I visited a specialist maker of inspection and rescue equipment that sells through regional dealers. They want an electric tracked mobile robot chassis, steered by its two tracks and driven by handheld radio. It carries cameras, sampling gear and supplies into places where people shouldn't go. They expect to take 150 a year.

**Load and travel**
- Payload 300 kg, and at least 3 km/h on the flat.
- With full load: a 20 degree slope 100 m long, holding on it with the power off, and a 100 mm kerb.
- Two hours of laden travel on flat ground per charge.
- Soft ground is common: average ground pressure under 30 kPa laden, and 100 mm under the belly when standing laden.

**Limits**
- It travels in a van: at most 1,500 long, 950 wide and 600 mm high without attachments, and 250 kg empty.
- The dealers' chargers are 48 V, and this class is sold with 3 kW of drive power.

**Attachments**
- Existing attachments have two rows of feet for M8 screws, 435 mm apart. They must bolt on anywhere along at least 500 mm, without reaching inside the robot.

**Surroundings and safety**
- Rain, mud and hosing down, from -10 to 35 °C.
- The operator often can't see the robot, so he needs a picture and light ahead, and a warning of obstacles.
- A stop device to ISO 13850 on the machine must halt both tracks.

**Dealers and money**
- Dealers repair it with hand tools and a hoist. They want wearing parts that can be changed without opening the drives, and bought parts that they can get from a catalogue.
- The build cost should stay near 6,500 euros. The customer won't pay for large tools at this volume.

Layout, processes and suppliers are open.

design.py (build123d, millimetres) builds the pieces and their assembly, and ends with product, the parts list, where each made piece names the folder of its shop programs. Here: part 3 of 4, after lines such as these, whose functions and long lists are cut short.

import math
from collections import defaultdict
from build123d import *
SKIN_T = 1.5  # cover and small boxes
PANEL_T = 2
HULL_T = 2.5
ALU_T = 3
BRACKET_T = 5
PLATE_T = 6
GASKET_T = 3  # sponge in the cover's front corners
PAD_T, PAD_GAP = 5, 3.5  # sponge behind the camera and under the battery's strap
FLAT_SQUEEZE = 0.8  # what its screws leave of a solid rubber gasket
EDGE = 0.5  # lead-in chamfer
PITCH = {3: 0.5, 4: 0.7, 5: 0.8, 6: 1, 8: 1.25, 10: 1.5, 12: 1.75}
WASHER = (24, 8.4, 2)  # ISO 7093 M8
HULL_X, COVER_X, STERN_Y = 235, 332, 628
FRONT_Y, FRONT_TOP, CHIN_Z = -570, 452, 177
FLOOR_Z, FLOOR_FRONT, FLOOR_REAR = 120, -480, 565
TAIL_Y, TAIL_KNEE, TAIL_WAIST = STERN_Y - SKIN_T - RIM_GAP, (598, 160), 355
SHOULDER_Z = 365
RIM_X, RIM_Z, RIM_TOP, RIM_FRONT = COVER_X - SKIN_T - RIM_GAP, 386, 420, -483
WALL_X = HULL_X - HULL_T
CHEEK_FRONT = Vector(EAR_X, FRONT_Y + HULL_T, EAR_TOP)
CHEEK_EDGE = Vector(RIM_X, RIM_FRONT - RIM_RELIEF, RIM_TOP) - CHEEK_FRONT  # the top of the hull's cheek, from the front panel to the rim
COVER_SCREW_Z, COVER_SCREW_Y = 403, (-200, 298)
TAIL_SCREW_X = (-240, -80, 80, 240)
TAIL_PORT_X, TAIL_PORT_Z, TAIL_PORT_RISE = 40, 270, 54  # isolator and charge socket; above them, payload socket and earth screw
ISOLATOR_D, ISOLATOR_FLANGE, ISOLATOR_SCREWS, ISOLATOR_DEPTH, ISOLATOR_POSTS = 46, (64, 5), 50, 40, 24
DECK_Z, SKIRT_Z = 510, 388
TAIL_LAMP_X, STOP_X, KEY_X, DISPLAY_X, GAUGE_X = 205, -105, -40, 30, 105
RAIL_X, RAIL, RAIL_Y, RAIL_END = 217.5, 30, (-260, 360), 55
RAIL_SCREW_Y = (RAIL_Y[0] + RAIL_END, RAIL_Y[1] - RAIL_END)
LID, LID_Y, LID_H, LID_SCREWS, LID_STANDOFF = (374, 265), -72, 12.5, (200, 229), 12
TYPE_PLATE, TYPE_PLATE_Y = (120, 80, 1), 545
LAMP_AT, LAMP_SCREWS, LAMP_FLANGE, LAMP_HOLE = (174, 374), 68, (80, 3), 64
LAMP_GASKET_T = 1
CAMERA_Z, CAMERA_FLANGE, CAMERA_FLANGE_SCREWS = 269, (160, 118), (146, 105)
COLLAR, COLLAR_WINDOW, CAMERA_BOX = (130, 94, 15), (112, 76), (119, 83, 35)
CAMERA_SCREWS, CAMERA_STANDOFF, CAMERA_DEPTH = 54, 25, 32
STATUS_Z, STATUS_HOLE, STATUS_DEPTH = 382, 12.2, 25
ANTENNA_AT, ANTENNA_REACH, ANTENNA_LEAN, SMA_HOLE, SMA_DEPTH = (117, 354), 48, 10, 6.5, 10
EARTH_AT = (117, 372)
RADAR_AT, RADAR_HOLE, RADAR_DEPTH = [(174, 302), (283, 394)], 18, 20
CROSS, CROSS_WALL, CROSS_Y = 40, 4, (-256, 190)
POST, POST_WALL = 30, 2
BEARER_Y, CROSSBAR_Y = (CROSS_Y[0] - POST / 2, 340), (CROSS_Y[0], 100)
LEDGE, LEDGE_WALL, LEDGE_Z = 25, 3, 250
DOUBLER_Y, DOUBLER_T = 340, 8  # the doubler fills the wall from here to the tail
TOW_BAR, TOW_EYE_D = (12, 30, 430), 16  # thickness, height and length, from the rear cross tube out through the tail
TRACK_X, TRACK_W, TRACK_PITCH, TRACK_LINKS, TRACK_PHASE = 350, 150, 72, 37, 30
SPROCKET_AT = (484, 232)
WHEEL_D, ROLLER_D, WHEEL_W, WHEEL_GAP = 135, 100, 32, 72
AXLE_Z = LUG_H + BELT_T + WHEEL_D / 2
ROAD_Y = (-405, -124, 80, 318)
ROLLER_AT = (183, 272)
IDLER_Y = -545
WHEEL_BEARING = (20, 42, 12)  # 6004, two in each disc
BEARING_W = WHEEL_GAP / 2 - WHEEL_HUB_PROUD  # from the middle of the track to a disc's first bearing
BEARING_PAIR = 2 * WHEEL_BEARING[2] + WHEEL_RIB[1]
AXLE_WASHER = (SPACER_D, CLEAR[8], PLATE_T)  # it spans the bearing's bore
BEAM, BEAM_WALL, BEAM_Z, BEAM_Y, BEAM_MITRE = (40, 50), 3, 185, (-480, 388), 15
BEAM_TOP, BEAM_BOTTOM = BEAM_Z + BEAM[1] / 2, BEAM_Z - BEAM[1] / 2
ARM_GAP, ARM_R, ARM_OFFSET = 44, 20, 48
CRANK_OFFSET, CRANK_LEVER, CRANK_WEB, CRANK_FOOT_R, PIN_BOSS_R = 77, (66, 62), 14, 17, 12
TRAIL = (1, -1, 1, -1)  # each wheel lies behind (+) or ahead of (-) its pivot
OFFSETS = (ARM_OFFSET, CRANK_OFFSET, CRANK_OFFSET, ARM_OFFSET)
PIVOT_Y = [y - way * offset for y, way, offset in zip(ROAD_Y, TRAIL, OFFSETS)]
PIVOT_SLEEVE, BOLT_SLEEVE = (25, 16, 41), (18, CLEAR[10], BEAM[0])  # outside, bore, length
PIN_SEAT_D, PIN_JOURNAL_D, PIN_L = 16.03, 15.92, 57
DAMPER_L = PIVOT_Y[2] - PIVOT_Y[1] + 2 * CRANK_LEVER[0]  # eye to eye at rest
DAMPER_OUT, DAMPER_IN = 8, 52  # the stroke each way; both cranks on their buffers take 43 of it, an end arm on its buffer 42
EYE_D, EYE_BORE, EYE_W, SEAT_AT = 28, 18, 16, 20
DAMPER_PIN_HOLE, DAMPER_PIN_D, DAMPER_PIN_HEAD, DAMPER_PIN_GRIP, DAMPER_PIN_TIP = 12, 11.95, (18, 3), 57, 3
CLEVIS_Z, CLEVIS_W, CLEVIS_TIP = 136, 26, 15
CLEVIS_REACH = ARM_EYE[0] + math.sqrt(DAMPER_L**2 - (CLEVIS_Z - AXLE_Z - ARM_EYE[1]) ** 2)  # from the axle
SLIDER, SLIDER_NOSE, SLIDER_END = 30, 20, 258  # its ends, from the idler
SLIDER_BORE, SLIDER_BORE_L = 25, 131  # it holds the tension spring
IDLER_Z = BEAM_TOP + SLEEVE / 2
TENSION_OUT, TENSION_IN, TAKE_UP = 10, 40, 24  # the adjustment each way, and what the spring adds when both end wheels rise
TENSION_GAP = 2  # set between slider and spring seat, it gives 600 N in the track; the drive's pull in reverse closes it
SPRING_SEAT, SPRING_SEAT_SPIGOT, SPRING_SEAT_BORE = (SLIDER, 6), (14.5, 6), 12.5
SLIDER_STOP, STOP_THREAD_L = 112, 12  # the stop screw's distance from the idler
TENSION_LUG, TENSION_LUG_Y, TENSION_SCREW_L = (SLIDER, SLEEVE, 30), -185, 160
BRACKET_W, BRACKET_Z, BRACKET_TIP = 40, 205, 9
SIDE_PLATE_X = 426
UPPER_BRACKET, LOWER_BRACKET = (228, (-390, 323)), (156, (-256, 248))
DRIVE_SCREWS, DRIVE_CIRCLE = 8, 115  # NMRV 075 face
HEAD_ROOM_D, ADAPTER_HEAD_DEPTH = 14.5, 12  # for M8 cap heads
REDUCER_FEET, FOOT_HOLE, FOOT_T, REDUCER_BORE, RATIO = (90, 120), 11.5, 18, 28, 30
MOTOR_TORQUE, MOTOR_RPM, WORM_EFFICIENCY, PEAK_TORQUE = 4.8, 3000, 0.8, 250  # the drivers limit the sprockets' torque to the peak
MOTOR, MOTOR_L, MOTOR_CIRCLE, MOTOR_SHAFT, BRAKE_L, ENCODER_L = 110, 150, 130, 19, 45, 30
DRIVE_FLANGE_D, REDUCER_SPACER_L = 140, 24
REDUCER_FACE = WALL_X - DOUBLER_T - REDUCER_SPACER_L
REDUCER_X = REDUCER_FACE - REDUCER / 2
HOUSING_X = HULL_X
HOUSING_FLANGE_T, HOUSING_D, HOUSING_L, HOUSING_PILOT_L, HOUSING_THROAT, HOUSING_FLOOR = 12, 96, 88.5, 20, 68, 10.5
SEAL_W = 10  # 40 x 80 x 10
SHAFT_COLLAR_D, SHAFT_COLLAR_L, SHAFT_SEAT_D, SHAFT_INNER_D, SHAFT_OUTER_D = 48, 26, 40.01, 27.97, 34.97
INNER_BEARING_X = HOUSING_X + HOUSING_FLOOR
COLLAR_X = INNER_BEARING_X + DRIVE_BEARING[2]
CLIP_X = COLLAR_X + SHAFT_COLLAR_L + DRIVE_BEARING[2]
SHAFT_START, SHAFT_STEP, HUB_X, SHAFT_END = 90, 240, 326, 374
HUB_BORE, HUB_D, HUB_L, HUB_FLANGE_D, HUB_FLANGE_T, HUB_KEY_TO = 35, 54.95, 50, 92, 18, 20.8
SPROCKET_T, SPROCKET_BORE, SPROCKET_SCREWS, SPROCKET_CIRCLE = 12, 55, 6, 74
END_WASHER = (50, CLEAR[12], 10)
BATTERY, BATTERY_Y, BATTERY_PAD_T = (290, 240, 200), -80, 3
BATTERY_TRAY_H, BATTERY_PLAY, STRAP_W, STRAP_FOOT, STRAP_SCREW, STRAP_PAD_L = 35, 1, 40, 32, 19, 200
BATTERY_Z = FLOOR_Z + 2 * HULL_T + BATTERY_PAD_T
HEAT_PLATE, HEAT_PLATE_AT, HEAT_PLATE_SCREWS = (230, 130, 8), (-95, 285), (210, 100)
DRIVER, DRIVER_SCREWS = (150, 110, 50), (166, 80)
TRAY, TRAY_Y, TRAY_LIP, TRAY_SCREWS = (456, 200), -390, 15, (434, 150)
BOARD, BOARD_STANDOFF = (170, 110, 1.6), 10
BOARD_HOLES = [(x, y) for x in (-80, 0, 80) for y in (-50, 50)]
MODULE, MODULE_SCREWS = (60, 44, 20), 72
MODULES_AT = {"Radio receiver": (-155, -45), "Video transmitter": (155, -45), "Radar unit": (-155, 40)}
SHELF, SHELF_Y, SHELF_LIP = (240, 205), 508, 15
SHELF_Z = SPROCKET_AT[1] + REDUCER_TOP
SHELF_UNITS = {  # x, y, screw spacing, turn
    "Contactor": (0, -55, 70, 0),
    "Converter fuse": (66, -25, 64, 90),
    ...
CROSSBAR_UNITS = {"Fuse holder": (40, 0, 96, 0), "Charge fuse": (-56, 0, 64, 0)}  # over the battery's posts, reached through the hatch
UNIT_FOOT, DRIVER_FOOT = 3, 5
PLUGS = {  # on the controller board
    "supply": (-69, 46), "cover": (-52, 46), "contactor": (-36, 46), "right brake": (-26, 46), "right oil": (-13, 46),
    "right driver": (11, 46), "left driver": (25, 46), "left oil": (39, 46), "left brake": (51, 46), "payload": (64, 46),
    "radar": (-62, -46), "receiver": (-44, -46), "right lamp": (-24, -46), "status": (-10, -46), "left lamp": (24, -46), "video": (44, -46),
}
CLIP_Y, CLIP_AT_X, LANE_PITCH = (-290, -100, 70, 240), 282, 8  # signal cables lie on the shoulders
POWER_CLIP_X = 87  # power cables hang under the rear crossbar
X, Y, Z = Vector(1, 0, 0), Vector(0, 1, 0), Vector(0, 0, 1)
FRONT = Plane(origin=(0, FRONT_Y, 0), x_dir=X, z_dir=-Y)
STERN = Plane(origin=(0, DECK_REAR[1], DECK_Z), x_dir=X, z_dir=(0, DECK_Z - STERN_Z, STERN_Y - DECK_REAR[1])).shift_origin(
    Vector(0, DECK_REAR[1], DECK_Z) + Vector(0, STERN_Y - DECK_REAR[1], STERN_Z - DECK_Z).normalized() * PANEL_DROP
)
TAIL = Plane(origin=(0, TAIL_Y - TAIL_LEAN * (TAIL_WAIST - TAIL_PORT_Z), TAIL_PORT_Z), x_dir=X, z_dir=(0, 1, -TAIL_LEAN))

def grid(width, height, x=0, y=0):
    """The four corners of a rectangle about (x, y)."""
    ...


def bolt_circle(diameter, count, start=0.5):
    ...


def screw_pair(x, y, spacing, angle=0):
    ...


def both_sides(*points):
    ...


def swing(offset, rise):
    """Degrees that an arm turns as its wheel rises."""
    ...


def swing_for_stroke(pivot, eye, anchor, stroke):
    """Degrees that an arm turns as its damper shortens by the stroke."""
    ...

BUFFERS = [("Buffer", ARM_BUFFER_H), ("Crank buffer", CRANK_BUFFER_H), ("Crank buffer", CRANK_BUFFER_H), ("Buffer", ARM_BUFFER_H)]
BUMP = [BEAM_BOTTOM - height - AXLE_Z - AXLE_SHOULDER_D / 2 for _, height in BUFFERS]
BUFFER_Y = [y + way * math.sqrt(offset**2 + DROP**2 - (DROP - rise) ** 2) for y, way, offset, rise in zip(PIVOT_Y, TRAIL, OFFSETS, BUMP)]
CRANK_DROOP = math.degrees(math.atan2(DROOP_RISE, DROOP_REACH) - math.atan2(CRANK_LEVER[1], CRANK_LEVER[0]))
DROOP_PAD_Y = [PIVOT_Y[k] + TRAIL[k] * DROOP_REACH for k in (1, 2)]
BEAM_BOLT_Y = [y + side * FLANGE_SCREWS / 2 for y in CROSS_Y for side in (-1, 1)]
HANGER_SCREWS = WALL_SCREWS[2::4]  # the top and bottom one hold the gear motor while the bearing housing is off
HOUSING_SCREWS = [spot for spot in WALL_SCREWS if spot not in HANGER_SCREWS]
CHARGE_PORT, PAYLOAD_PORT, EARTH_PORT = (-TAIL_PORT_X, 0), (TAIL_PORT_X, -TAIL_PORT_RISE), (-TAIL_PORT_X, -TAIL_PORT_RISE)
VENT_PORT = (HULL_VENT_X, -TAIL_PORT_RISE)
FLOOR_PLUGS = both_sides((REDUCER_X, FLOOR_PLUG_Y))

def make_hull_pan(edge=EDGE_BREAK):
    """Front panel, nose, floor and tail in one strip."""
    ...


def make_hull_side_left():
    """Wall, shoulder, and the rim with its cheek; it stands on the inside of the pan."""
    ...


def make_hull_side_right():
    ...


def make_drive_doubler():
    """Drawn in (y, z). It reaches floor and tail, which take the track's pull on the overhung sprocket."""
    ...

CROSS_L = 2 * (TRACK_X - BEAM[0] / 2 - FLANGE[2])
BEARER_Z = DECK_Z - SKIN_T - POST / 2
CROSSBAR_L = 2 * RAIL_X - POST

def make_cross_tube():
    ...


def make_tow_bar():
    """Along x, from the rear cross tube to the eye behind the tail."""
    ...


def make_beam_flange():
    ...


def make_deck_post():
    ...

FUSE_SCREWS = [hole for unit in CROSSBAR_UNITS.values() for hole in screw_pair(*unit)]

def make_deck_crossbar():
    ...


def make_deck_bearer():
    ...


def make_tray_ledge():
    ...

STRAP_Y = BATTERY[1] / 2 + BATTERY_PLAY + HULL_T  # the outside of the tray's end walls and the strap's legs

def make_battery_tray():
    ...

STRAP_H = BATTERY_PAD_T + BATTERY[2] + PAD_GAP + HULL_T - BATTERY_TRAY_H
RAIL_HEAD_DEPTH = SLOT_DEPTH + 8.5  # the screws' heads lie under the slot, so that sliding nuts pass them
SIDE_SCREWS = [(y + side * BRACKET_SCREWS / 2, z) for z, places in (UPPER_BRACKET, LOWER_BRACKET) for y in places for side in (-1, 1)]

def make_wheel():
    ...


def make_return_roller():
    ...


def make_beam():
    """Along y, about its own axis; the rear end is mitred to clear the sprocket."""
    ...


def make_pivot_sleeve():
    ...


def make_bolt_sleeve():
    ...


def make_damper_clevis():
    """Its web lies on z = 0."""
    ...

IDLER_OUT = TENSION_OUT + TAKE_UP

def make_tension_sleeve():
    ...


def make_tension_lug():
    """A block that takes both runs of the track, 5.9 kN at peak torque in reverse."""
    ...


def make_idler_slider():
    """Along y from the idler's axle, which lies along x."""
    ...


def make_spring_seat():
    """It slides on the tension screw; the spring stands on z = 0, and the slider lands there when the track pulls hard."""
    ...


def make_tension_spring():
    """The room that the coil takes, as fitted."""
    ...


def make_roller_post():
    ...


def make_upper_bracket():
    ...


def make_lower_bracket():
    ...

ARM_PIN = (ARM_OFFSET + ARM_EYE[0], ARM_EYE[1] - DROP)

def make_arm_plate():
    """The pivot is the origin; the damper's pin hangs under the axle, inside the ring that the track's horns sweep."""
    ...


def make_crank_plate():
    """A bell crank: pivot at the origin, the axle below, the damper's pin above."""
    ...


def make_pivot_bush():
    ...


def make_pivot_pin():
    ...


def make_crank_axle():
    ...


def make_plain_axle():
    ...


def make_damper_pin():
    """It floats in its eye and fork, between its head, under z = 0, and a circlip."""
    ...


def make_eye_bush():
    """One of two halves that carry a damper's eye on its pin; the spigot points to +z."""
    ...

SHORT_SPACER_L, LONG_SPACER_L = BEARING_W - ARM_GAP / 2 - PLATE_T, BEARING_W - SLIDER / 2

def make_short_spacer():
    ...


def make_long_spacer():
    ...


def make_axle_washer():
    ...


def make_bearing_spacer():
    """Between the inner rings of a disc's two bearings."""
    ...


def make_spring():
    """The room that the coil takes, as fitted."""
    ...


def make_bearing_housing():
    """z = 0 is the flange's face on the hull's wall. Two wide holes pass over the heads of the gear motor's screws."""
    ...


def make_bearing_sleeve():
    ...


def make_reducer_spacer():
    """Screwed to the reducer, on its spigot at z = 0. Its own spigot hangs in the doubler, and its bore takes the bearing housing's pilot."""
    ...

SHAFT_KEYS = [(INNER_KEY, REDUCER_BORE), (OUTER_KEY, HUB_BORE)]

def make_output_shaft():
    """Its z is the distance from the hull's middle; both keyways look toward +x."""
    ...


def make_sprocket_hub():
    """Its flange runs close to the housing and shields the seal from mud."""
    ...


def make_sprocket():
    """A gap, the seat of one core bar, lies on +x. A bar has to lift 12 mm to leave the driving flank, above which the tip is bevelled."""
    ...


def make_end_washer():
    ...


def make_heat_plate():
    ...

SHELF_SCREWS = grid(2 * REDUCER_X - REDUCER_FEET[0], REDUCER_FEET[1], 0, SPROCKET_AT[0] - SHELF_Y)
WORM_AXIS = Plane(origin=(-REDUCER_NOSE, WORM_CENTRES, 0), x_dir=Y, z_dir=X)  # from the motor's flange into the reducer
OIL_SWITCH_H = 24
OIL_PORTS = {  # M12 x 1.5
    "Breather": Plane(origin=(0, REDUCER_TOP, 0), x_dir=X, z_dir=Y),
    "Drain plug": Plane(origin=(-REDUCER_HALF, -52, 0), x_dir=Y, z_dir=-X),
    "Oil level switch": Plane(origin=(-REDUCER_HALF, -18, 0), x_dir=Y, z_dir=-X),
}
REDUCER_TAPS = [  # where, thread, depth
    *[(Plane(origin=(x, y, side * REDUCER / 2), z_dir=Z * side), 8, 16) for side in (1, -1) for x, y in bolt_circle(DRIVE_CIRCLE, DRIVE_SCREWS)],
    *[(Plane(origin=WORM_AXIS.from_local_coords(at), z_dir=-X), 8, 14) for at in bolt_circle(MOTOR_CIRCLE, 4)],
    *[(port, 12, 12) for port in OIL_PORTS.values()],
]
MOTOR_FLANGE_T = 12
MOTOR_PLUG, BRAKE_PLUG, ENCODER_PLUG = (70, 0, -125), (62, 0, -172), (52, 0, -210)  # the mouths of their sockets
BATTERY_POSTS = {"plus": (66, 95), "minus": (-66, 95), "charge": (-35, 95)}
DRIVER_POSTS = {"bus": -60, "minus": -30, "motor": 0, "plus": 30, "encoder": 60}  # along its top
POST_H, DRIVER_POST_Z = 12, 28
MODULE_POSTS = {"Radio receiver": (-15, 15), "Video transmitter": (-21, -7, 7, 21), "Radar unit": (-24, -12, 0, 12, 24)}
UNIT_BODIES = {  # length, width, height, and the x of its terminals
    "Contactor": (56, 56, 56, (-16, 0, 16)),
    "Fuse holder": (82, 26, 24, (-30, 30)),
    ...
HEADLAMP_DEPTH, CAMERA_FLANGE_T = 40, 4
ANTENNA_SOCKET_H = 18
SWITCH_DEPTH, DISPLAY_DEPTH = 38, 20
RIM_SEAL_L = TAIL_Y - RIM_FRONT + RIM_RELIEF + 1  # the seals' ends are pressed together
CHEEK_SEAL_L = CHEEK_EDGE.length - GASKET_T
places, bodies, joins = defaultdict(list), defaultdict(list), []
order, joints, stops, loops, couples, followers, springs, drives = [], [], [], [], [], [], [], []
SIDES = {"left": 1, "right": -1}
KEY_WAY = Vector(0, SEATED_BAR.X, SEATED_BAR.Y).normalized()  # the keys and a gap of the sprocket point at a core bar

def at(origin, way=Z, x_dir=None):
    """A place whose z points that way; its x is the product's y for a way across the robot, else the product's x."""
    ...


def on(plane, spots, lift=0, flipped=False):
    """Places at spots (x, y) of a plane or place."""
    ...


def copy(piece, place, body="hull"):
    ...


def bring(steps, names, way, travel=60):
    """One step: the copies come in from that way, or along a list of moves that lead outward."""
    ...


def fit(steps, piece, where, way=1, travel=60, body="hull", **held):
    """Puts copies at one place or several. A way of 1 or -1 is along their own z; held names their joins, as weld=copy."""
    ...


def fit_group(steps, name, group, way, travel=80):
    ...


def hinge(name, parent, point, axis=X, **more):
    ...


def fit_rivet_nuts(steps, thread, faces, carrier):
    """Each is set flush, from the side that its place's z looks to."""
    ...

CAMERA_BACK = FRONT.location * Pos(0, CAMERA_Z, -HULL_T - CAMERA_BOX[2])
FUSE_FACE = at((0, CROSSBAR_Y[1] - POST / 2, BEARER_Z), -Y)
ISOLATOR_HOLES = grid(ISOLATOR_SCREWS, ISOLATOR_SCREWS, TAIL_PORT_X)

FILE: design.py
def weld_hull():
    hull, group, ledges = {"pan": fit(order, "Hull pan", Location())}, [], {}
    box = hull["camera box"] = fit(group, "Camera box", CAMERA_BACK, weld=hull["pan"])
    fit(group, "Clinch nut M4", on(CAMERA_BACK, grid(*CAMERA_FLANGE_SCREWS), CAMERA_BOX[2] - SKIN_T, flipped=True), press=box)
    fit(group, "Standoff M4", on(CAMERA_BACK, grid(CAMERA_SCREWS, CAMERA_SCREWS)), -1, press=box)
    fit_group(order, "camera box", group, [Y * 25, Z * 300])
    for label, s in SIDES.items():
        hull[label] = fit(order, f"Hull side {label}", Location(), X * s, 150, weld=hull["pan"])
        fit(order, "Drive doubler", at((s * (WALL_X - DOUBLER_T / 2) - DOUBLER_T / 2, 0, 0), X), [-X * s * 30, Z * 400], weld=[hull[label], hull["pan"]])
        ledge = at((s * WALL_X, TRAY_Y, LEDGE_Z), Y * -s, -X * s)
        ledges[s] = fit(order, "Tray ledge", ledge, Z, 300, weld=hull[label])
    hull["tray"] = fit(order, "Battery tray", at((0, BATTERY_Y, FLOOR_Z + HULL_T)), Z, 400, weld=hull["pan"])
    posts = {1: [], -1: []}
    for y in CROSS_Y:
        tube = fit(order, "Cross tube", at((-CROSS_L / 2, y, BEAM_Z), X, -Y), -X, 700, weld=[hull["left"], hull["right"]])
        for s in SIDES.values():
            fit(order, "Beam flange", at((s * CROSS_L / 2, y, BEAM_Z), X * s), weld=tube)
            posts[s].append(fit(order, "Deck post", at((s * RAIL_X, y, BEAM_Z + CROSS / 2)), Z, 300, weld=tube))
    fit(order, "Tow bar", at((-TOW_BAR[0] / 2, CROSS_Y[1] + CROSS / 2, BEAM_Z), X), Y, 480, weld=[tube, hull["pan"]])  # on the rear tube, the last one laid
    hull["bearers"] = [fit(order, "Deck bearer", at((s * RAIL_X, BEARER_Y[0], BEARER_Z), Y), Z, weld=posts[s]) for s in SIDES.values()]
    hull["crossbars"] = fit(order, "Deck crossbar", [at((-CROSSBAR_L / 2, y, BEARER_Z), X, -Z) for y in CROSSBAR_Y], Z, weld=hull["bearers"])
    for (label, s), bearer in zip(SIDES.items(), hull["bearers"]):
        fit_rivet_nuts(order, 8, [at((s * RAIL_X, y, BEARER_Z + POST / 2)) for y in RAIL_SCREW_Y], bearer)
        fit_rivet_nuts(order, 5, [at((x, y, LEDGE_Z)) for x, y in grid(*TRAY_SCREWS, 0, TRAY_Y) if x * s > 0], ledges[s])
        fit(order, "Clinch nut M6", [at((s * (RIM_X - HULL_T), y, COVER_SCREW_Z), -X * s) for y in COVER_SCREW_Y], travel=20, press=hull[label])
    fit(order, "Clinch nut M6", [at((x, TAIL_Y - HULL_T, COVER_SCREW_Z), -Y) for x in TAIL_SCREW_X], travel=20, press=hull["pan"])
    fit(order, "Clinch nut M4", on(TAIL, ISOLATOR_HOLES, -HULL_T, flipped=True), travel=20, press=hull["pan"])
    fit_rivet_nuts(order, 4, on(FUSE_FACE, FUSE_SCREWS), hull["crossbars"][1])
    fit(order, "Floor plug", on(Plane.XY.offset(FLOOR_Z), FLOOR_PLUGS), -1, 20, snap=hull["pan"])
    fit(order, "Hull vent", *on(TAIL, [VENT_PORT]))  # the sealed hull breathes through it, and so draws no water past its seals as it cools
    fit(order, "Vent nut", *on(TAIL, [VENT_PORT], -HULL_T, flipped=True), travel=30)
    foot_z = FLOOR_Z + HULL_T + BATTERY_TRAY_H
    for end in (1, -1):
        fit(order, "Clinch nut M6", at((0, BATTERY_Y + end * (STRAP_Y + STRAP_SCREW), foot_z), -Z), [-Z * 10, Y * end * 8 + X * 170, Z * 450], press=hull["tray"])
    return hull


def fit_driver(s):
    """The driver on its heat plate, against the wall."""
    group, plate = [], at((s * WALL_X, *HEAT_PLATE_AT), -X * s, -Y * s)
    driver = plate * Pos(0, 0, HEAT_PLATE[2])
    fit(group, "Heat plate", plate)
    fit(group, "Motor driver", driver)
    fit(group, "Screw M5x12", on(driver, grid(*DRIVER_SCREWS), DRIVER_FOOT))
    fit_group(order, f"driver {s}", group, [-X * s * 60, Z * 400])
    fit(order, "Screw M6x10", on(plate, grid(*HEAT_PLATE_SCREWS), -HULL_T, flipped=True))
    return {name: (driver * Pos(x, DRIVER[1] / 2 + POST_H, DRIVER_POST_Z)).position for name, x in DRIVER_POSTS.items()}


def fit_gear_motor(label, s):
    """Reducer, motor and spacer go into the hull as one, and hang there on the spacer's spigot and two screws."""
    group, sprocket, rotor = [], f"{label} sprocket", f"{label} rotor"
    reducer = at((s * REDUCER_X, *SPROCKET_AT), X)
    motor = reducer * WORM_AXIS.location
    unit = [copy("Reducer case", reducer), copy("Worm", motor, rotor), copy("Worm wheel", at((s * REDUCER_X, *SPROCKET_AT), X, KEY_WAY), sprocket)]
    bring(group, unit, Z)
    for piece, port in OIL_PORTS.items():
        fit(group, piece, reducer * port.location)
    parts = [copy("Motor stator", motor), copy("Motor rotor", motor, rotor), copy("Motor brake", motor), copy("Motor encoder", motor)]
    bring(group, parts, -Y)
    fit(group, "Screw M8x25", on(motor, bolt_circle(MOTOR_CIRCLE, 4), -MOTOR_FLANGE_T, flipped=True), travel=260)
    face = at((s * REDUCER_FACE, *SPROCKET_AT), X * s)
    fit(group, "Reducer spacer", face)
    fit(group, "Screw M8x25", on(face, bolt_circle(DRIVE_CIRCLE, DRIVE_SCREWS), REDUCER_SPACER_L - ADAPTER_HEAD_DEPTH))
    fit_group(order, f"{label} gear motor", group, [-X * s * 15, Z * 400])
    fit(order, "Screw M8x30", on(face, HANGER_SCREWS, HULL_X - REDUCER_FACE))
    hinge(sprocket, "hull", (s * TRACK_X, *SPROCKET_AT))
    hinge(rotor, "hull", motor.position, Y)
    couples.append({"follows": rotor, "drive": sprocket, "ratio": RATIO, "between": unit[1:], "unit": True})
    drives.append({"joint": sprocket, "by": parts[:2], "rated": round(MOTOR_TORQUE * RATIO * WORM_EFFICIENCY), "peak": PEAK_TORQUE, "speed": MOTOR_RPM * 360 / 60 / RATIO, "brake": True})
    sockets = {"motor": MOTOR_PLUG, "brake": BRAKE_PLUG, "encoder": ENCODER_PLUG}
    return {name: (motor * Pos(spot)).position for name, spot in sockets.items()} | {"oil": (reducer * OIL_PORTS["Oil level switch"].location * Pos(0, 0, OIL_SWITCH_H)).position}


def fit_output(label, s):
    """Shaft and bearings in their housing, then the sprocket on its hub."""
    body, out = f"{label} sprocket", X * s
    keyed = lambda x: at((s * x, *SPROCKET_AT), out, KEY_WAY)
    level = lambda x: at((s * x, *SPROCKET_AT), out)
    key = lambda size, bore: at(Vector(s * size[4], *SPROCKET_AT) + KEY_WAY * (bore / 2 - size[2]), KEY_WAY)
    shaft_group, group = [], []
    shaft = fit(shaft_group, "Output shaft", keyed(0), body=body)
    for x, way in ((INNER_BEARING_X, -out), (COLLAR_X + SHAFT_COLLAR_L, out)):
        rings = [copy("Drive bearing inner", level(x), body), copy("Drive bearing outer", level(x))]
        bring(shaft_group, rings, way, 190)
        joins.append([rings[0], shaft, "press"])
        if x < COLLAR_X:
            fit(shaft_group, "Bearing sleeve", level(COLLAR_X), travel=190)
    housing = fit(group, "Bearing housing", level(HOUSING_X))
    fit_group(group, f"{label} shaft", shaft_group, out, 250)
    fit(group, "Circlip 80", level(CLIP_X), travel=80, snap=housing)
    fit(group, "Shaft seal", level(HOUSING_X + HOUSING_L - SEAL_W - EDGE), travel=80, press=housing)  # drawn at the bore's size, without the oversize of its rubber
    # The keys are driven into P9 keyways, drawn at the key's size
    fit(group, "Key 8x7x80", key(*SHAFT_KEYS[0]), travel=90, body=body, press=shaft)
    fit(group, "Key 10x8x40", key(*SHAFT_KEYS[1]), travel=90, body=body, press=shaft)
    fit_group(order, f"{label} output", group, out, 260)
    fit(order, "Screw M8x40", on(level(HOUSING_X), HOUSING_SCREWS, HOUSING_FLANGE_T), travel=150)

    group = []
    fit(group, "Sprocket hub", keyed(HUB_X), body=body)
    sprocket = fit(group, "Sprocket", keyed(HUB_X + HUB_FLANGE_T), body=body)
    fit(group, "Screw M8x25", on(keyed(HUB_X + HUB_FLANGE_T), bolt_circle(SPROCKET_CIRCLE, SPROCKET_SCREWS), SPROCKET_T), body=body)
    fit_group(order, f"{label} hub", group, out)
    fit(order, "End washer", keyed(HUB_X + HUB_L), body=body)
    fit(order, "Bolt M12x35", keyed(HUB_X + HUB_L + END_WASHER[2]), body=body)
    return sprocket


def weld_beam(steps, x, s):
    beam = fit(steps, "Beam", at((x, 0, BEAM_Z)))
    fit(steps, "Pivot sleeve", [at((x - PIVOT_SLEEVE[2] / 2, y, BEAM_Z), X) for y in PIVOT_Y], weld=beam)
    fit(steps, "Bolt sleeve", [at((x - BOLT_SLEEVE[2] / 2, y, BEAM_Z), X) for y in BEAM_BOLT_Y], weld=beam)
    fit(steps, "Damper clevis", [at((x, ROAD_Y[k] + TRAIL[k] * CLEVIS_REACH, BEAM_BOTTOM), -Z, Y) for k in (0, 3)], weld=beam)
    sleeve = fit(steps, "Tension sleeve", at((x, BEAM_Y[0], IDLER_Z), Y), Z, weld=beam)
    fit(steps, "Tension lug", at((x, TENSION_LUG_Y + TENSION_LUG[2], IDLER_Z), -Y), Z, weld=beam)
    fit(steps, "Roller post", at((x, ROLLER_AT[0], BEAM_TOP)), weld=beam)
    wall = x + s * BEAM[0] / 2
    fit(steps, "Upper bracket", [at((wall, y, BRACKET_Z - BRACKET_T), Z, -Y * s) for y in UPPER_BRACKET[1]], X * s, weld=beam)
    fit(steps, "Lower bracket", [at((wall, y, BRACKET_Z), -Z, Y * s) for y in LOWER_BRACKET[1]], X * s, weld=beam)
    fit_rivet_nuts(steps, 8, [at((x, y, BEAM_BOTTOM), -Z) for y in BUFFER_Y], beam)
    fit_rivet_nuts(steps, 6, [at((x, y, BEAM_TOP)) for y in DROOP_PAD_Y], beam)
    return sleeve


TENSION_NUT_H, LOCK_NUT_H = 10.8, 6  # ISO 4032 and ISO 4035 M12


def fit_tensioner(steps, label, x, sleeve):
    """The screw stands fast in its lug. A nut on it sets the spring's seat, and from there the spring inside the slider takes up
    what the rising wheels slacken. To fit the track, both nuts are run back."""
    idler, seat_body, nut_body, lock_body = (f"{label} {name}" for name in ("idler", "spring seat", "tension nut", "lock nut"))
    along = lambda y, way=Y: at((x, y, IDLER_Z), way)
    floor, seat_y = IDLER_Y + SLIDER_END - SLIDER_BORE_L, IDLER_Y + SLIDER_END + TENSION_GAP
    nut_y = seat_y + SPRING_SEAT[1]
    fit(steps, "Tension screw", along(TENSION_LUG_Y + TENSION_LUG[2]), travel=200)
    lock = fit(steps, "Lock nut", along(nut_y + TENSION_NUT_H), -1, 200, lock_body)
    nut = fit(steps, "Tension nut", along(nut_y), -1, 200, nut_body)
    seat = fit(steps, "Spring seat", along(seat_y, -Y), travel=200, body=seat_body)
    spring = fit(steps, "Tension spring", along(floor), -1, 200, idler)
    slider = fit(steps, "Idler slider", at((x, IDLER_Y, IDLER_Z)), -Y, 220, idler)
    stop = fit(steps, "Stop screw", at((x, IDLER_Y + SLIDER_STOP, IDLER_Z + SLIDER / 2)), body=idler)
    line, turns = {"at": [x, nut_y, IDLER_Z], "axis": [0, 1, 0]}, 360 / PITCH[12]
    thread, to_lug = {"type": "screw", "on": "hull", **line, "pitch": PITCH[12]}, (TENSION_LUG_Y - nut_y - TENSION_NUT_H - LOCK_NUT_H) * turns
    joints.append({"name": lock_body, "moves": lock_body, **thread, "range": [0, to_lug], "holds_by": [lock, nut]})
    joints.append({"name": nut_body, "moves": nut_body, **thread, "range": [-TENSION_OUT * turns, to_lug], "after": {lock_body: to_lug}, "holds_by": [nut, lock]})
    joints.append({"name": seat_body, "type": "slide", "on": "hull", "moves": seat_body, **line, "range": [-TENSION_OUT, TENSION_IN]})
    joints.append({"name": idler, "type": "slide", "on": seat_body, "moves": idler, **line, "range": [-IDLER_OUT, TENSION_GAP], "holds_by": "load"})
    followers.append({"joint": seat_body, "between": [seat, nut], "toward": 1})
    stops.append({"joint": seat_body, "at": TENSION_IN, "between": [stop, sleeve]})
    stops.append({"joint": idler, "at": -IDLER_OUT, "between": [stop, sleeve]})
    stops.append({"joint": idler, "at": TENSION_GAP, "between": [slider, seat]})
    springs.append({"copy": spring, "from": [idler, [x, floor, IDLER_Z]], "to": [seat_body, [x, seat_y, IDLER_Z]]})
    return idler


def fit_damper(steps, name, x, anchor, anchor_body, eye, eye_body, way, swings):
    """A coil-over whose body is at the anchor. Each eye has two bushes for a pin."""
    start, end = Vector(x, *anchor), Vector(x, *eye)
    line = (end - start).normalized()
    place = at(start, line, X.cross(line))
    group, body, rod = [], f"{name} damper", f"{name} damper rod"
    pair = [copy("Damper body", place, body), copy("Damper rod", place, rod)]
    bring(group, pair, line)
    spring = fit(group, "Spring", place * Pos(0, 0, SEAT_AT), travel=170)
    ring_eye = fit(group, "Damper eye", place * Pos(0, 0, DAMPER_L) * Rot(0, 180, 0), -1, body=rod)
    for centre, carrier in ((start, body), (end, rod)):
        for k in (1, -1):
            fit(group, "Eye bush", at(centre + X * k * EYE_W / 2, -X * k), -1, body=carrier)
    fit_group(steps, body, group, way)
    hinge(body, anchor_body, start, range=[math.floor(min(swings)), math.ceil(max(swings))])
    joints.append({"name": rod, "type": "slide", "on": body, "moves": rod, "at": list(end), "axis": list(line), "range": [-DAMPER_IN, DAMPER_OUT]})
    loops.append({"between": [rod, eye_body], "at": list(end), "axis": [1, 0, 0]})
    springs.append({"copy": spring, "from": [body, list(start + line * SEAT_AT)], "to": [rod, list(end - line * SEAT_AT)]})
    return pair, ring_eye


def fit_damper_pin(steps, x, spot, body):
    head = at((x - DAMPER_PIN_GRIP / 2, *spot), X)
    pin = fit(steps, "Damper pin", head, -1, 90, body)
    fit(steps, "Circlip 12", head * Pos(0, 0, DAMPER_PIN_GRIP), travel=20, body=body, snap=pin)

def fit_suspension(steps, label, x):
    """A trailing arm, two bell cranks that share a damper, and a leading arm. Each axle meets a rubber buffer before its damper bottoms,
    and a crank that the other one pushes down ends on a rubber pad."""
    arms = [f"{label} {name}" for name in ("front arm", "front crank", "rear crank", "rear arm")]
    pivots, axles = [Vector(y, BEAM_Z) for y in PIVOT_Y], [(y, AXLE_Z) for y in ROAD_Y]
    anchors = {k: Vector(ROAD_Y[k] + TRAIL[k] * CLEVIS_REACH, CLEVIS_Z) for k in (0, 3)}
    yz = lambda point: (point.X, point.Y)
    sleeves = [name for name in bodies["hull"] if name.startswith("Pivot sleeve")][-4:]
    for pivot, sleeve in zip(pivots, sleeves):
        fit(steps, "Pivot pin", at((x, *yz(pivot)), X), press=sleeve)
    buffers = [fit(steps, piece, at((x, y, BEAM_BOTTOM), -Z)) for (piece, _), y in zip(BUFFERS, BUFFER_Y)]
    pads = fit(steps, "Droop pad", [at((x, y, BEAM_TOP)) for y in DROOP_PAD_Y])

    def plates(k, side):
        group, flip = [], TRAIL[k] * side < 0
        inner = x + side * ARM_GAP / 2
        origin = (inner + side * PLATE_T * flip, *yz(pivots[k]))
        plate = fit(group, "Arm plate" if k in anchors else "Crank plate", at(origin, X * TRAIL[k], Y * TRAIL[k]), body=arms[k])
        fit(group, "Pivot bush", at((inner, *yz(pivots[k])), X * side), -1, body=arms[k], press=plate)
        fit_group(steps, f"{arms[k]} plate {side}", group, X * side, 100)

    def eye(k, angle=0):
        """Where the damper's pin of arm k lies when the arm has turned so far."""
        lever = Vector(ARM_PIN if k in anchors else CRANK_LEVER).rotate(Axis.Z, angle)
        return pivots[k] + Vector(TRAIL[k] * lever.X, lever.Y)

    droops = [swing_for_stroke(pivots[k], eye(k), anchors[k], -DAMPER_OUT) if k in anchors else CRANK_DROOP for k in range(4)]
    ranges = [(round(droop, 1), round(swing(offset, rise), 1)) for droop, offset, rise in zip(droops, OFFSETS, BUMP)]
    droop_stops = {}
    for k, anchor in anchors.items():
        swings = [(eye(k) - anchor).get_signed_angle(eye(k, angle) - anchor, Z) for angle in (0, *ranges[k])]
        droop_stops[k] = fit_damper(steps, arms[k], x, yz(anchor), "hull", yz(eye(k)), arms[k], -Z, swings)[0]
        fit_damper_pin(steps, x, yz(anchor), f"{arms[k]} damper")
    for k in range(4):
        plates(k, -1)
    shoulders = [fit(steps, "Crank axle", at((x, *axle), X), travel=130, body=arm) for arm, axle in zip(arms, axles)]
    swings = [X.get_signed_angle(eye(2, rear) - eye(1, front), Z) + front for front in ranges[1] for rear in ranges[2]]
    (cylinder, _), rod_eye = fit_damper(steps, f"{label} crank", x, yz(eye(1)), arms[1], yz(eye(2)), arms[2], Z, swings)
    droop_stops |= {1: [cylinder, pads[0]], 2: [rod_eye, pads[1]]}
    carriers = [f"{arms[0]} damper rod", f"{label} crank damper", f"{label} crank damper rod", f"{arms[3]} damper rod"]
    for k, (droop, bump) in enumerate(ranges):
        plates(k, 1)
        for side in (1, -1):
            fit(steps, "Washer M8", at((x + side * PIN_L / 2, *yz(pivots[k])), X * side))
            fit(steps, "Screw M8x16", at((x + side * (PIN_L / 2 + WASHER[2]), *yz(pivots[k])), X * side))
        fit_damper_pin(steps, x, yz(eye(k)), carriers[k])
        partner = {} if k in anchors else {"after": {arms[3 - k]: bump}}  # a crank has its whole range when the other one is up
        hinge(arms[k], "hull", (x, *yz(pivots[k])), X * TRAIL[k], range=[droop, bump], holds_by="load", **partner)
        stops.append({"joint": arms[k], "at": droop, "between": droop_stops[k]})
        stops.append({"joint": arms[k], "at": bump, "between": [shoulders[k], buffers[k]]})
    return list(zip(arms, axles))


def fit_wheel_pair(steps, name, x, spot, carrier, piece, spacer, spacer_l):
    """Two discs, each on a hub with two bearings, that straddle the track's horns."""
    wheels = []
    for side in (1, -1):
        group, body = [], f"{name} {'outer' if side * x > 0 else 'inner'}"
        along = lambda distance: at((x + side * distance, *spot), X * side)
        fit(steps, spacer, along(BEARING_W - spacer_l), body=carrier)
        disc = fit(group, piece, along(WHEEL_GAP / 2), body=body)
        hub = fit(group, "Wheel hub", along(BEARING_W), body=body, press=disc)
        for place, way in ((BEARING_W, -side), (BEARING_W + BEARING_PAIR - WHEEL_BEARING[2], side)):
            rings = [copy("Wheel bearing inner", along(place), carrier), copy("Wheel bearing outer", along(place), body)]
            bring(group, rings, X * way, 40)
            joins.append([rings[1], hub, "press"])
            if way != side:
                fit(group, "Bearing spacer", along(BEARING_W + WHEEL_BEARING[2]), travel=40, body=carrier)
        fit_group(steps, body, group, X * side)
        fit(steps, "Axle washer", along(BEARING_W + BEARING_PAIR), body=carrier)
        fit(steps, "Screw M8x20", along(BEARING_W + BEARING_PAIR + AXLE_WASHER[2]), body=carrier)
        hinge(body, carrier, along(BEARING_W).position)
        wheels.append((body, disc))
    return wheels


def fit_running_gear(label, s, sprocket):
    group, x, wheels = [], s * TRACK_X, []
    idler = fit_tensioner(group, label, x, weld_beam(group, x, s))
    for k, (arm, spot) in enumerate(fit_suspension(group, label, x), 1):
        wheels += fit_wheel_pair(group, f"{label} road wheel {k}", x, spot, arm, "Wheel", "Short spacer", SHORT_SPACER_L)
    for name, spot, carrier, piece in (("idler wheel", (IDLER_Y, IDLER_Z), idler, "Wheel"), ("roller", ROLLER_AT, "hull", "Return roller")):
        fit(group, "Plain axle", at((x, *spot), X), travel=130, body=carrier)
        wheels += fit_wheel_pair(group, f"{label} {name}", x, spot, carrier, piece, "Long spacer", LONG_SPACER_L)
    fit_group(order, f"{label} running gear", group, X * s, 200)
    fit(order, "Screw M10x50", [at((x + s * BEAM[0] / 2, y, BEAM_Z), X * s) for y in BEAM_BOLT_Y], travel=120)
    track = copy("Track", at((x, 0, 0), X))
    order.append({"put": [track], "in_place": "wound"})  # it is endless, and is levered over the wheels with the idler drawn back
    for body, disc in wheels:
        couples.append({"follows": body, "drive": f"{label} sprocket", "between": [disc, sprocket], "belt": track})
    fit(order, "Side plate", at((s * (SIDE_PLATE_X + PANEL_T / 2) - PANEL_T / 2, 0, 0), X), X * s)
    fit(order, "Screw M5x8", [at((s * (SIDE_PLATE_X + PANEL_T), y, z), X * s) for y, z in SIDE_SCREWS])


def fit_panel_part(steps, piece, plane, spot, thickness):
    """A 22 mm device from outside, its ring nut from inside."""
    fit(steps, piece, *on(plane, [spot]))
    fit(steps, "Ring nut", *on(plane, [spot], -thickness, flipped=True), travel=45)
    return plane.from_local_coords((*spot, -SWITCH_DEPTH))


LAMP_SEAT = HULL_T + FLAT_SQUEEZE * LAMP_GASKET_T


def fit_front_panel(hull):
    for x, z in both_sides(LAMP_AT):
        group, seat = [], on(FRONT, [(x, z)], -LAMP_SEAT)[0]
        fit(group, "Headlamp", seat)
        fit(group, "Lamp gasket", seat)
        fit_group(order, f"lamp {x}", group, [Y * 30, Z * 200 - X * x / 4])
        fit(order, "Lamp hood", *on(FRONT, [(x, z)]))
        fit(order, "Screw M4x12", on(FRONT, grid(LAMP_SCREWS, LAMP_SCREWS, x, z), LAMP_FLANGE[1]))
    fit(order, "Camera seal", CAMERA_BACK * Pos(0, 0, SKIN_T), glue=hull["camera box"])
    fit(order, "Camera", CAMERA_BACK * Pos(0, 0, CAMERA_STANDOFF), travel=80)
    fit(order, "Screw M4x10", on(CAMERA_BACK, grid(CAMERA_SCREWS, CAMERA_SCREWS), CAMERA_STANDOFF + CAMERA_FLANGE_T))
    group, face = [], FRONT.location * Pos(0, CAMERA_Z)
    flange = fit(group, "Camera flange", face)
    fit(group, "Camera collar", *on(face, [(0, 0)], SKIN_T + COLLAR[2], flipped=True), -1, weld=flange)
    fit_group(order, "camera frame", group, -Y)
    fit(order, "Screw M4x10", on(face, grid(*CAMERA_FLANGE_SCREWS), SKIN_T))
    for piece, nut, spots in (("Status lamp", "Nut M12x1", [(0, STATUS_Z)]), ("Antenna socket", "SMA nut", both_sides(ANTENNA_AT)), ("Screw M4x10", "Nut M4", [EARTH_AT])):
        fit(order, piece, on(FRONT, spots))
        fit(order, nut, on(FRONT, spots, -HULL_T, flipped=True), travel=35)
    fit(order, "Radar sensor", on(FRONT, both_sides(*RADAR_AT)), snap=hull["pan"])


def fit_units(steps, base, thickness, carrier, units):
    """Flanged units, each on two clinch nuts; gives the tops of their terminals."""
    terminals = {}
    for piece, (x, y, spacing, angle), (height, posts) in units:
        holes, place = screw_pair(x, y, spacing, angle), base * Pos(x, y, thickness) * Rot(0, 0, angle)
        fit(steps, "Clinch nut M4", on(base, holes, flipped=True), press=carrier)
        fit(steps, piece, place)
        fit(steps, "Screw M4x10", on(base, holes, thickness + UNIT_FOOT))
        terminals[piece] = [(place * Pos(post, 0, height + POST_H)).position for post in posts]
    return terminals


def fit_electrics(hull):
    group, base = [], at((0, TRAY_Y, LEDGE_Z))
    tray = fit(group, "Electronics tray", base)
    fit(group, "Standoff M3", on(base, BOARD_HOLES), -1, press=tray)
    terminals = fit_units(group, base, PANEL_T, tray, [(piece, (*spot, MODULE_SCREWS, 0), (MODULE[2], MODULE_POSTS[piece])) for piece, spot in MODULES_AT.items()])
    fit(group, "Controller board", base * Pos(0, 0, BOARD_STANDOFF))
    fit(group, "Screw M3x6", on(base, BOARD_HOLES, BOARD_STANDOFF + BOARD[2]))
    fit_group(order, "electronics", group, Z, 300)
    fit(order, "Screw M5x12", on(base, grid(*TRAY_SCREWS), PANEL_T))

    fit(order, "Isolator", *on(TAIL, [(TAIL_PORT_X, 0)]), travel=80)
    fit(order, "Screw M4x10", on(TAIL, ISOLATOR_HOLES, ISOLATOR_FLANGE[1]))
    terminals["Isolator"] = [TAIL.from_local_coords((TAIL_PORT_X + side * ISOLATOR_POSTS / 2, 0, -ISOLATOR_DEPTH - POST_H)) for side in (1, -1)]
    for piece, spot in (("Charge socket", CHARGE_PORT), ("Payload socket", PAYLOAD_PORT)):
        terminals[piece] = fit_panel_part(order, piece, TAIL, spot, HULL_T)
    fit(order, "Screw M8x16", *on(TAIL, [EARTH_PORT]))
    fit(order, "Nut M8", *on(TAIL, [EARTH_PORT], -HULL_T, flipped=True), travel=30)  # on bare metal; a second nut and the earth lead's lug are left off
    terminals["Earth"] = TAIL.from_local_coords((*EARTH_PORT, -16))
    group, base = [], at((0, SHELF_Y, SHELF_Z))
    shelf = fit(group, "Power shelf", base)
    terminals |= fit_units(group, base, ALU_T, shelf, [(piece, spot, UNIT_BODIES[piece][2:]) for piece, spot in SHELF_UNITS.items()])
    fit_group(order, "power", group, Z, 200)
    fit(order, "Screw M10x35", on(base, SHELF_SCREWS, ALU_T))
    for place in on(base, SHELF_SCREWS, -FOOT_T, flipped=True):
        fit(order, "Nut M10", place, [-Z * 18, -X * place.position.X, -Y * 220, Z * 250])
    for label, s in SIDES.items():
        fit(order, "Cable clip", [shoulder(s, y).location for y in CLIP_Y], Z, 150, glue=hull[label])
    fit(order, "Cable clip", [at((s * POWER_CLIP_X, CROSSBAR_Y[1], BEARER_Z - POST / 2), -Z) for s in SIDES.values()], [-Z * 10, -Y * 60, Z * 80], glue=hull["crossbars"][1])

    fit(order, "Battery pad", at((0, BATTERY_Y, BATTERY_Z - BATTERY_PAD_T)), Z, 420, glue=hull["tray"])
    fit(order, "Battery", at((0, BATTERY_Y, BATTERY_Z)), Z, 420)
    group, foot = [], at((0, BATTERY_Y, FLOOR_Z + 2 * HULL_T + BATTERY_TRAY_H))
    strap = fit(group, "Battery strap", foot)
    fit(group, "Strap pad", foot * Pos(0, 0, STRAP_H - HULL_T - PAD_T), -1, 200, glue=strap)
    fit_group(order, "strap", group, Z, 400)
    fit(order, "Screw M6x10", on(foot, [(0, end * (STRAP_Y + STRAP_SCREW)) for end in (1, -1)], HULL_T), travel=380)
    for piece, (x, y, spacing, _) in CROSSBAR_UNITS.items():
        height, posts = UNIT_BODIES[piece][2:]
        fit(order, piece, *on(FUSE_FACE, [(x, y)]))
        fit(order, "Screw M4x12", on(FUSE_FACE, screw_pair(x, y, spacing), UNIT_FOOT))
        terminals[piece] = [place.position for place in on(FUSE_FACE, [(x + post, y) for post in posts], height + POST_H)]
    return terminals


def shoulder(s, y):
    """The inside of the hull's shoulder, where the signal cables lie."""
    slope = Vector(s * (RIM_X - HULL_X), 0, RIM_Z - SHOULDER_Z).normalized()
    up = slope.cross(Y) * s
    return Plane(Vector(s * HULL_X, y, SHOULDER_Z) + slope * (CLIP_AT_X - HULL_X) + up * HULL_T, slope, up)


def fit_cover(hull):
    for label, s in SIDES.items():
        fit(order, "Rim gasket", at((s * RIM_X, TAIL_Y - RIM_SEAL_L / 2, RIM_TOP), -Y * s, X * s), Z, clamp=hull[label])
        middle, along = CHEEK_FRONT + CHEEK_EDGE.normalized() * (CHEEK_EDGE.length - CHEEK_SEAL_L / 2), Vector(s * CHEEK_EDGE.X, CHEEK_EDGE.Y, CHEEK_EDGE.Z)
        cheek = at((s * middle.X, middle.Y, middle.Z), -along * s, along.cross(Z) * s)
        fit(order, "Cheek gasket", cheek, cheek.y_axis.direction, clamp=hull[label])
        fit(order, "Corner seal", at((0, FRONT_Y + HULL_T + GASKET_T * (s > 0), 0), -Y * s, X * s), Z, glue=hull["pan"])
    fit(order, "Tail gasket", at((0, TAIL_Y, RIM_TOP), X), Z, clamp=hull["pan"])
    fit(order, "Edge seal", at((0, FRONT_Y + HULL_T / 2, FRONT_TOP)), clamp=hull["pan"])
    group, deck = [], at((0, LID_Y, DECK_Z))
    cover = fit(group, "Cover", Location())
    fit(group, "Control hood", Location(), STERN.z_dir, weld=cover)
    fit(group, "Standoff M5", on(deck, grid(*LID_SCREWS), -SKIN_T), -1, 150, press=cover)
    devices = [("Turn lamp", TAIL_LAMP_X), ("Battery gauge", GAUGE_X), ("Key switch", KEY_X), ("Stop button", STOP_X), ("Turn lamp", -TAIL_LAMP_X)]
    backs = [fit_panel_part(group, piece, STERN, (x, 0), SKIN_T) for piece, x in devices]
    fit(group, "Display", *on(STERN, [(DISPLAY_X, 0)]), snap=cover)
    fit(group, "Type plate", at((0, TYPE_PLATE_Y, DECK_Z)), glue=cover)
    fit(group, "Hatch gasket", deck, glue=cover)
    fit_group(order, "cover", group, Z, 200)
    for s in SIDES.values():
        fit(order, "Cover spacer", [at((s * RIM_X, y, COVER_SCREW_Z), X * s, Y * s) for y in COVER_SCREW_Y], -Z, 30)
        fit(order, "Cover screw", [at((s * COVER_X, y, COVER_SCREW_Z), X * s) for y in COVER_SCREW_Y])
        fit(order, "Payload rail", at((s * RAIL_X, RAIL_Y[1], DECK_Z), -Y), Z)
        fit(order, "Screw M8x30", [at((s * RAIL_X, y, DECK_Z + RAIL - RAIL_HEAD_DEPTH)) for y in RAIL_SCREW_Y])
    fit(order, "Cover spacer", [at((x, TAIL_Y, COVER_SCREW_Z), Y, -X) for x in TAIL_SCREW_X], -Z, 80)
    fit(order, "Cover screw", [at((x, STERN_Y, COVER_SCREW_Z), Y) for x in TAIL_SCREW_X])
    top = LID_STANDOFF - SKIN_T + ALU_T
    fit(order, "Payload plate", *on(deck, [(0, 0)], top, flipped=True), Z)
    fit(order, "Screw M5x10", on(deck, grid(*LID_SCREWS), top))
    for piece, spot, lean in zip(("Video antenna", "Control antenna"), both_sides(ANTENNA_AT), (-ANTENNA_LEAN, 0)):
        fit(order, piece, on(FRONT, [spot], ANTENNA_SOCKET_H)[0] * Rot(0, 0, lean))
    return backs + [STERN.from_local_coords((DISPLAY_X, 0, -DISPLAY_DEPTH))]


def cable(d, colour, *corners):
    """A cable through corners, each rounded to three and a half diameters."""
    points = [Vector(corner) for corner in corners]
    ways = [(b - a).normalized() for a, b in zip(points, points[1:])]
    through = [(points[0], ways[0])]
    for corner, before, after in zip(points[1:], ways, ways[1:]):
        reach = 3.5 * d * math.tan(math.radians(before.get_angle(after)) / 2)
        through += [(corner - before * reach, before), (corner + after * reach, after)]
    through.append((points[-1], ways[-1]))
    return {"d": d, "finish": f"{colour} rubber", "through": [["hull", [round(v, 1) for v in p], [round(v, 3) for v in way]] for p, way in through]}


def lay_cables(drivers, motors, units, cover_devices):
    above = lambda point, z: Vector(point.X, point.Y, z)
    rise = lambda point, z: [point, above(point, z)]
    drop = lambda point, z: [above(point, z), point]
    plug = {name: Vector(x, TRAY_Y + y, LEDGE_Z + BOARD_STANDOFF + BOARD[2]) for name, (x, y) in PLUGS.items()}
    battery = {name: Vector(x, BATTERY_Y + y, BATTERY_Z + BATTERY[2] + POST_H) for name, (x, y) in BATTERY_POSTS.items()}
    (coil, switched, live), (fuse_out, fuse_in), bus = units["Contactor"], units["Fuse holder"], units["Busbar"]
    twelve_volts, converter_minus, converter_plus = units["Converter"]
    (charge_in, charge_out), (tap_in, tap_out) = units["Charge fuse"], units["Converter fuse"]
    loom = units["Loom socket"][0]
    from_tail = lambda point, y: [point, point - TAIL.z_dir * (point.Y - y)]

    def lane(s, number, name, end_y):
        """From a plug on the board over to the shoulder, back along it, and up out of its lane."""
        spot = lambda y: shoulder(s, y).from_local_coords(((number - 2.5) * LANE_PITCH, 0, 7))
        arch = 420 + 11 * number
        return [*rise(plug[name], arch), *drop(spot(plug[name].Y), arch), spot(end_y - 40), spot(end_y) + Z * 18]

    def overhead(x):
        """Forward through a clip under the crossbar."""
        return [(x, CROSSBAR_Y[1] + along, BEARER_Z - POST / 2 - 7) for along in (40, -40)]

    def from_front(x, z, depth, end):
        return [(x, FRONT_Y + depth, z), (x, FRONT_Y + 80, z), *drop(end, max(z, 320))]

    def to_fuse(post, terminal):
        return [post, (terminal.X, post.Y, terminal.Z), terminal]

    def from_fuse(terminal):
        """Out of a fuse on the crossbar, and back underneath it."""
        return [terminal, terminal - Y * 30, above(terminal - Y * 30, 435), above(terminal + Y * 100, 435)]

    isolator_in, isolator_out = units["Isolator"]
    high = overhead(0)[0][2]
    cables = [
        cable(8, "red", *to_fuse(battery["plus"], fuse_in)),
        cable(8, "red", *from_fuse(fuse_out), (isolator_in.X, 375, 420), *reversed(from_tail(isolator_in, 375))),
        cable(8, "red", *from_tail(isolator_out, 345), (live.X, 345, 470), *drop(live, 470)),
        cable(8, "black", *rise(battery["minus"], 412), *drop(bus[0], 412)),
        cable(8, "green", *from_tail(units["Earth"], 520), (-TAIL_PORT_X, 365, 330), (-15, 365, 485), (bus[3].X + 25, 420, 485), *drop(bus[3], 485)),
        cable(7, "yellow", *from_fuse(charge_in), (-TAIL_PORT_X, 330, 400), *reversed(from_tail(units["Charge socket"], 330))),
        cable(7, "yellow", *to_fuse(battery["charge"], charge_out)),
        cable(5, "red", *rise(live, 445), *drop(tap_in, 445)),
        cable(3, "red", *rise(tap_out, 420), *drop(converter_plus, 420)),
        cable(6, "blue", *lane(1, 3, "payload", 345), (225, 345, 395), (75, 345, 395), (75, 345, 330), (TAIL_PORT_X, 420, 330), *reversed(from_tail(units["Payload socket"], 520))),
        cable(3, "black", *rise(bus[4], 410), *drop(converter_minus, 415)),
        cable(5, "red", *lane(-1, 0, "supply", 545), (-200, 545, 420), *drop(twelve_volts, 420)),
        cable(7, "grey", *lane(-1, 1, "cover", loom.Y + 10), *drop(loom, 420)),
        cable(4, "grey", *lane(-1, 2, "contactor", coil.Y + 45), (-150, coil.Y + 45, 445), *drop(coil, 445)),
    ]
    for (label, s), driver, motor, post in zip(SIDES.items(), drivers, motors, bus[1:3]):
        oil, first_lane, plus_x, minus_x = motor["oil"], 0 if s > 0 else 3, s * POWER_CLIP_X - 7, s * POWER_CLIP_X + 7
        cables += [
            cable(8, "red", *rise(switched, 450), (plus_x, 380, 450), *overhead(plus_x), *drop(driver["plus"], high - 10)),
            cable(8, "black", *rise(post, 424 + 12 * s), (post.X + 35 * s, 425, 424 + 12 * s), (minus_x, 350, 432), *overhead(minus_x), *drop(driver["minus"], high - 25)),
            cable(12, "orange", *rise(driver["motor"], 420), (motor["motor"].X - s * 20, driver["motor"].Y + 40, 420), *drop(motor["motor"], 425)),
            cable(6, "green", *rise(driver["encoder"], 385), (s * 150, driver["encoder"].Y + 60, 385), *drop(motor["encoder"], 390)),
            cable(4, "black", *lane(s, first_lane, f"{label} brake", 140), *drop(motor["brake"], 395)),
            cable(4, "grey", *lane(s, first_lane + 1, f"{label} oil", 310), (s * 215, 310, 400), (s * 215, 310, oil.Z), (oil.X, 310, oil.Z), oil),
            cable(4, "purple", *lane(s, first_lane + 2, f"{label} driver", driver["bus"].Y), *drop(driver["bus"], 400)),
            cable(5, "black", *from_front(s * LAMP_AT[0], LAMP_AT[1], LAMP_SEAT + HEADLAMP_DEPTH, plug[f"{label} lamp"])),
        ]
    receiver, video, radar = (units[piece] for piece in MODULES_AT)
    camera = FRONT.from_local_coords((0, CAMERA_Z, CAMERA_STANDOFF - CAMERA_BOX[2] - HULL_T - CAMERA_DEPTH))
    cables += [
        cable(3, "black", *from_front(0, STATUS_Z, STATUS_DEPTH, plug["status"])),
        cable(3, "black", *from_front(-ANTENNA_AT[0], ANTENNA_AT[1], SMA_DEPTH, receiver[0])),
        cable(3, "black", *from_front(*ANTENNA_AT, SMA_DEPTH, video[3])),
        cable(2, "green", *from_front(*EARTH_AT, 10, video[2])),
        cable(4, "black", camera, camera + Y * 20, above(camera + Y * 20, 335), *drop(video[1], 335)),
        *[cable(3, "black", *from_front(x, z, RADAR_DEPTH, post)) for (x, z), post in zip(sorted(both_sides(*RADAR_AT)), radar)],
        *[cable(4, "grey", *rise(unit[k], 305), *drop(plug[name], 305)) for unit, k, name in ((receiver, 1, "receiver"), (video, 0, "video"), (radar, 4, "radar"))],
        # The cover's wires make a loop, long enough to lift it and reach their plug
        *[cable(3, "black", back, back - STERN.z_dir * 30, (0, 520, 490), (0, 380, 490), (loom.X, 380, 490), (loom.X, 520, 470), *drop(loom, 432)) for back in cover_devices],
    ]
    return cables


def copies(piece, shape):
    return [place * shape for place in places[piece]]


def thread(is_male, d, pitch, start, end):
    return {"male": is_male, "d": d, "pitch": pitch, "from": list(start), "to": list(end)}


def male(d, pitch, length):
    return thread(True, d, pitch, (0, 0, 0), (0, 0, -length))


def female(d, pitch, start, end):
    return thread(False, d, pitch, (0, 0, start), (0, 0, end))


def unit(name, material, finish, grams, *threads):
    return {"bought": name, "material": material, "finish": finish, "grams": grams} | ({"threads": list(threads)} if threads else {})


def panel_part(name, finish, grams):
    return unit(name, "PC", finish, grams, male(22, 1, SWITCH_DEPTH))


def made(piece, material, finish):
    return {piece: {"folder": piece.lower().replace(" ", "_"), "material": material, "finish": finish}}


GREEN, BLACK, ZINC = "#6f8a62 paint", "#30303b paint", "zinc steel"
STEEL, SHEET, ALUMINIUM, ALUMINIUM_SHEET = "mild steel S235", "steel DC01", "aluminium 6061-T6", "aluminium 5052-H32"
SPONGE = "foam"  # closed-cell EPDM
DAMPER = f"oil damper, {DAMPER_L + DAMPER_OUT} eye to eye, stroke {DAMPER_IN + DAMPER_OUT}"
WHEEL_BEARING_NAME = "ball bearing 6004-2RS C3, 20 x 42 x 12"
RIM_SEAL = "clip-on edge seal with side bulb"
REDUCER_NAME = "worm gearbox reducer NMRV 075, 30:1"
MOTOR_NAME = "brushless servo motor 110, 48 V 1.5 kW 3000 rpm 4.8 N m, with winding thermistor, 12 V 16 W spring brake of 8 N m and 2500-line encoder"
REDUCER_THREADS = [thread(False, d, 1.5 if d == 12 else PITCH[d], plane.origin, plane.origin - plane.z_dir * depth) for plane, d, depth in REDUCER_TAPS]
SCREWS = {
    "Screw M3x6": "ISO7380 M3x6",
    "Screw M4x10": "ISO7380 M4x10",
    "Screw M4x12": "ISO7380 M4x12",
    "Screw M5x8": "ISO7380 M5x8",
    "Screw M5x10": "ISO4762 M5x10",
    "Screw M5x12": "ISO4762 M5x12",
    "Screw M6x10": "ISO7380 M6x10",
    "Cover screw": "ISO7380 M6x16",
    "Stop screw": "ISO4762 M6x10",
    "Screw M8x16": "ISO7380 M8x16",
    "Screw M8x20": "ISO4017 M8x20",
    "Screw M8x25": "ISO4762 M8x25",
    "Screw M8x30": "ISO4762 M8x30",
    "Screw M8x40": "ISO4762 M8x40",
    "Screw M10x35": "ISO4762 M10x35",
    "Screw M10x50": "ISO4762 M10x50",
    "Bolt M12x35": "ISO4017 M12x35",
    "Tension screw": f"ISO4017 M12x{TENSION_SCREW_L}",
}

if __name__ == "__main__":
    hull = weld_hull()
    driver_posts = [fit_driver(s) for s in SIDES.values()]
    motor_sockets = [fit_gear_motor(label, s) for label, s in SIDES.items()]
    for label, s in SIDES.items():
        fit_running_gear(label, s, fit_output(label, s))
    fit_front_panel(hull)
    unit_posts = fit_electrics(hull)
    cover_backs = fit_cover(hull)

    assembly = Compound(children=[
        *copies("Hull pan", make_hull_pan()),  # Hull pan
        *copies("Hull side left", make_hull_side_left()),  # Hull side left
        *copies("Hull side right", make_hull_side_right()),  # Hull side right
        *copies("Drive doubler", make_drive_doubler()),  # Drive doubler
        *copies("Tray ledge", make_tray_ledge()),  # Tray ledge
        *copies("Battery tray", make_battery_tray()),  # Battery tray
        *copies("Cross tube", make_cross_tube()),  # Cross tube
        *copies("Tow bar", make_tow_bar()),  # Tow bar
        *copies("Beam flange", make_beam_flange()),  # Beam flange
        *copies("Deck post", make_deck_post()),  # Deck post
        *copies("Deck bearer", make_deck_bearer()),  # Deck bearer
        *copies("Deck crossbar", make_deck_crossbar()),  # Deck crossbar
        *copies("Heat plate", make_heat_plate()),  # Heat plate
        *copies("Reducer spacer", make_reducer_spacer()),  # Reducer spacer
        *copies("Output shaft", make_output_shaft()),  # Output shaft
        *copies("Bearing housing", make_bearing_housing()),  # Bearing housing
        *copies("Bearing sleeve", make_bearing_sleeve()),  # Bearing sleeve
        *copies("Sprocket hub", make_sprocket_hub()),  # Sprocket hub
        *copies("Sprocket", make_sprocket()),  # Sprocket
        *copies("End washer", make_end_washer()),  # End washer
        *copies("Beam", make_beam()),  # Beam
        *copies("Pivot sleeve", make_pivot_sleeve()),  # Pivot sleeve
        *copies("Bolt sleeve", make_bolt_sleeve()),  # Bolt sleeve
        *copies("Damper clevis", make_damper_clevis()),  # Damper clevis
        *copies("Tension sleeve", make_tension_sleeve()),  # Tension sleeve
        *copies("Tension lug", make_tension_lug()),  # Tension lug
        *copies("Roller post", make_roller_post()),  # Roller post
        *copies("Upper bracket", make_upper_bracket()),  # Upper bracket
        *copies("Lower bracket", make_lower_bracket()),  # Lower bracket
        *copies("Idler slider", make_idler_slider()),  # Idler slider
        *copies("Spring seat", make_spring_seat()),  # Spring seat
        *copies("Tension spring", make_tension_spring()),  # Tension spring
        *copies("Pivot pin", make_pivot_pin()),  # Pivot pin
        *copies("Spring", make_spring()),  # Spring
        *copies("Damper pin", make_damper_pin()),  # Damper pin
        *copies("Eye bush", make_eye_bush()),  # Eye bush
        *copies("Crank axle", make_crank_axle()),  # Crank axle
        *copies("Plain axle", make_plain_axle()),  # Plain axle
        *copies("Arm plate", make_arm_plate()),  # Arm plate
        *copies("Crank plate", make_crank_plate()),  # Crank plate
        *copies("Pivot bush", make_pivot_bush()),  # Pivot bush
        *copies("Short spacer", make_short_spacer()),  # Short spacer
        *copies("Long spacer", make_long_spacer()),  # Long spacer
        *copies("Bearing spacer", make_bearing_spacer()),  # Bearing spacer
        *copies("Axle washer", make_axle_washer()),  # Axle washer
        *copies("Wheel", make_wheel()),  # Wheel
        *copies("Return roller", make_return_roller()),  # Return roller
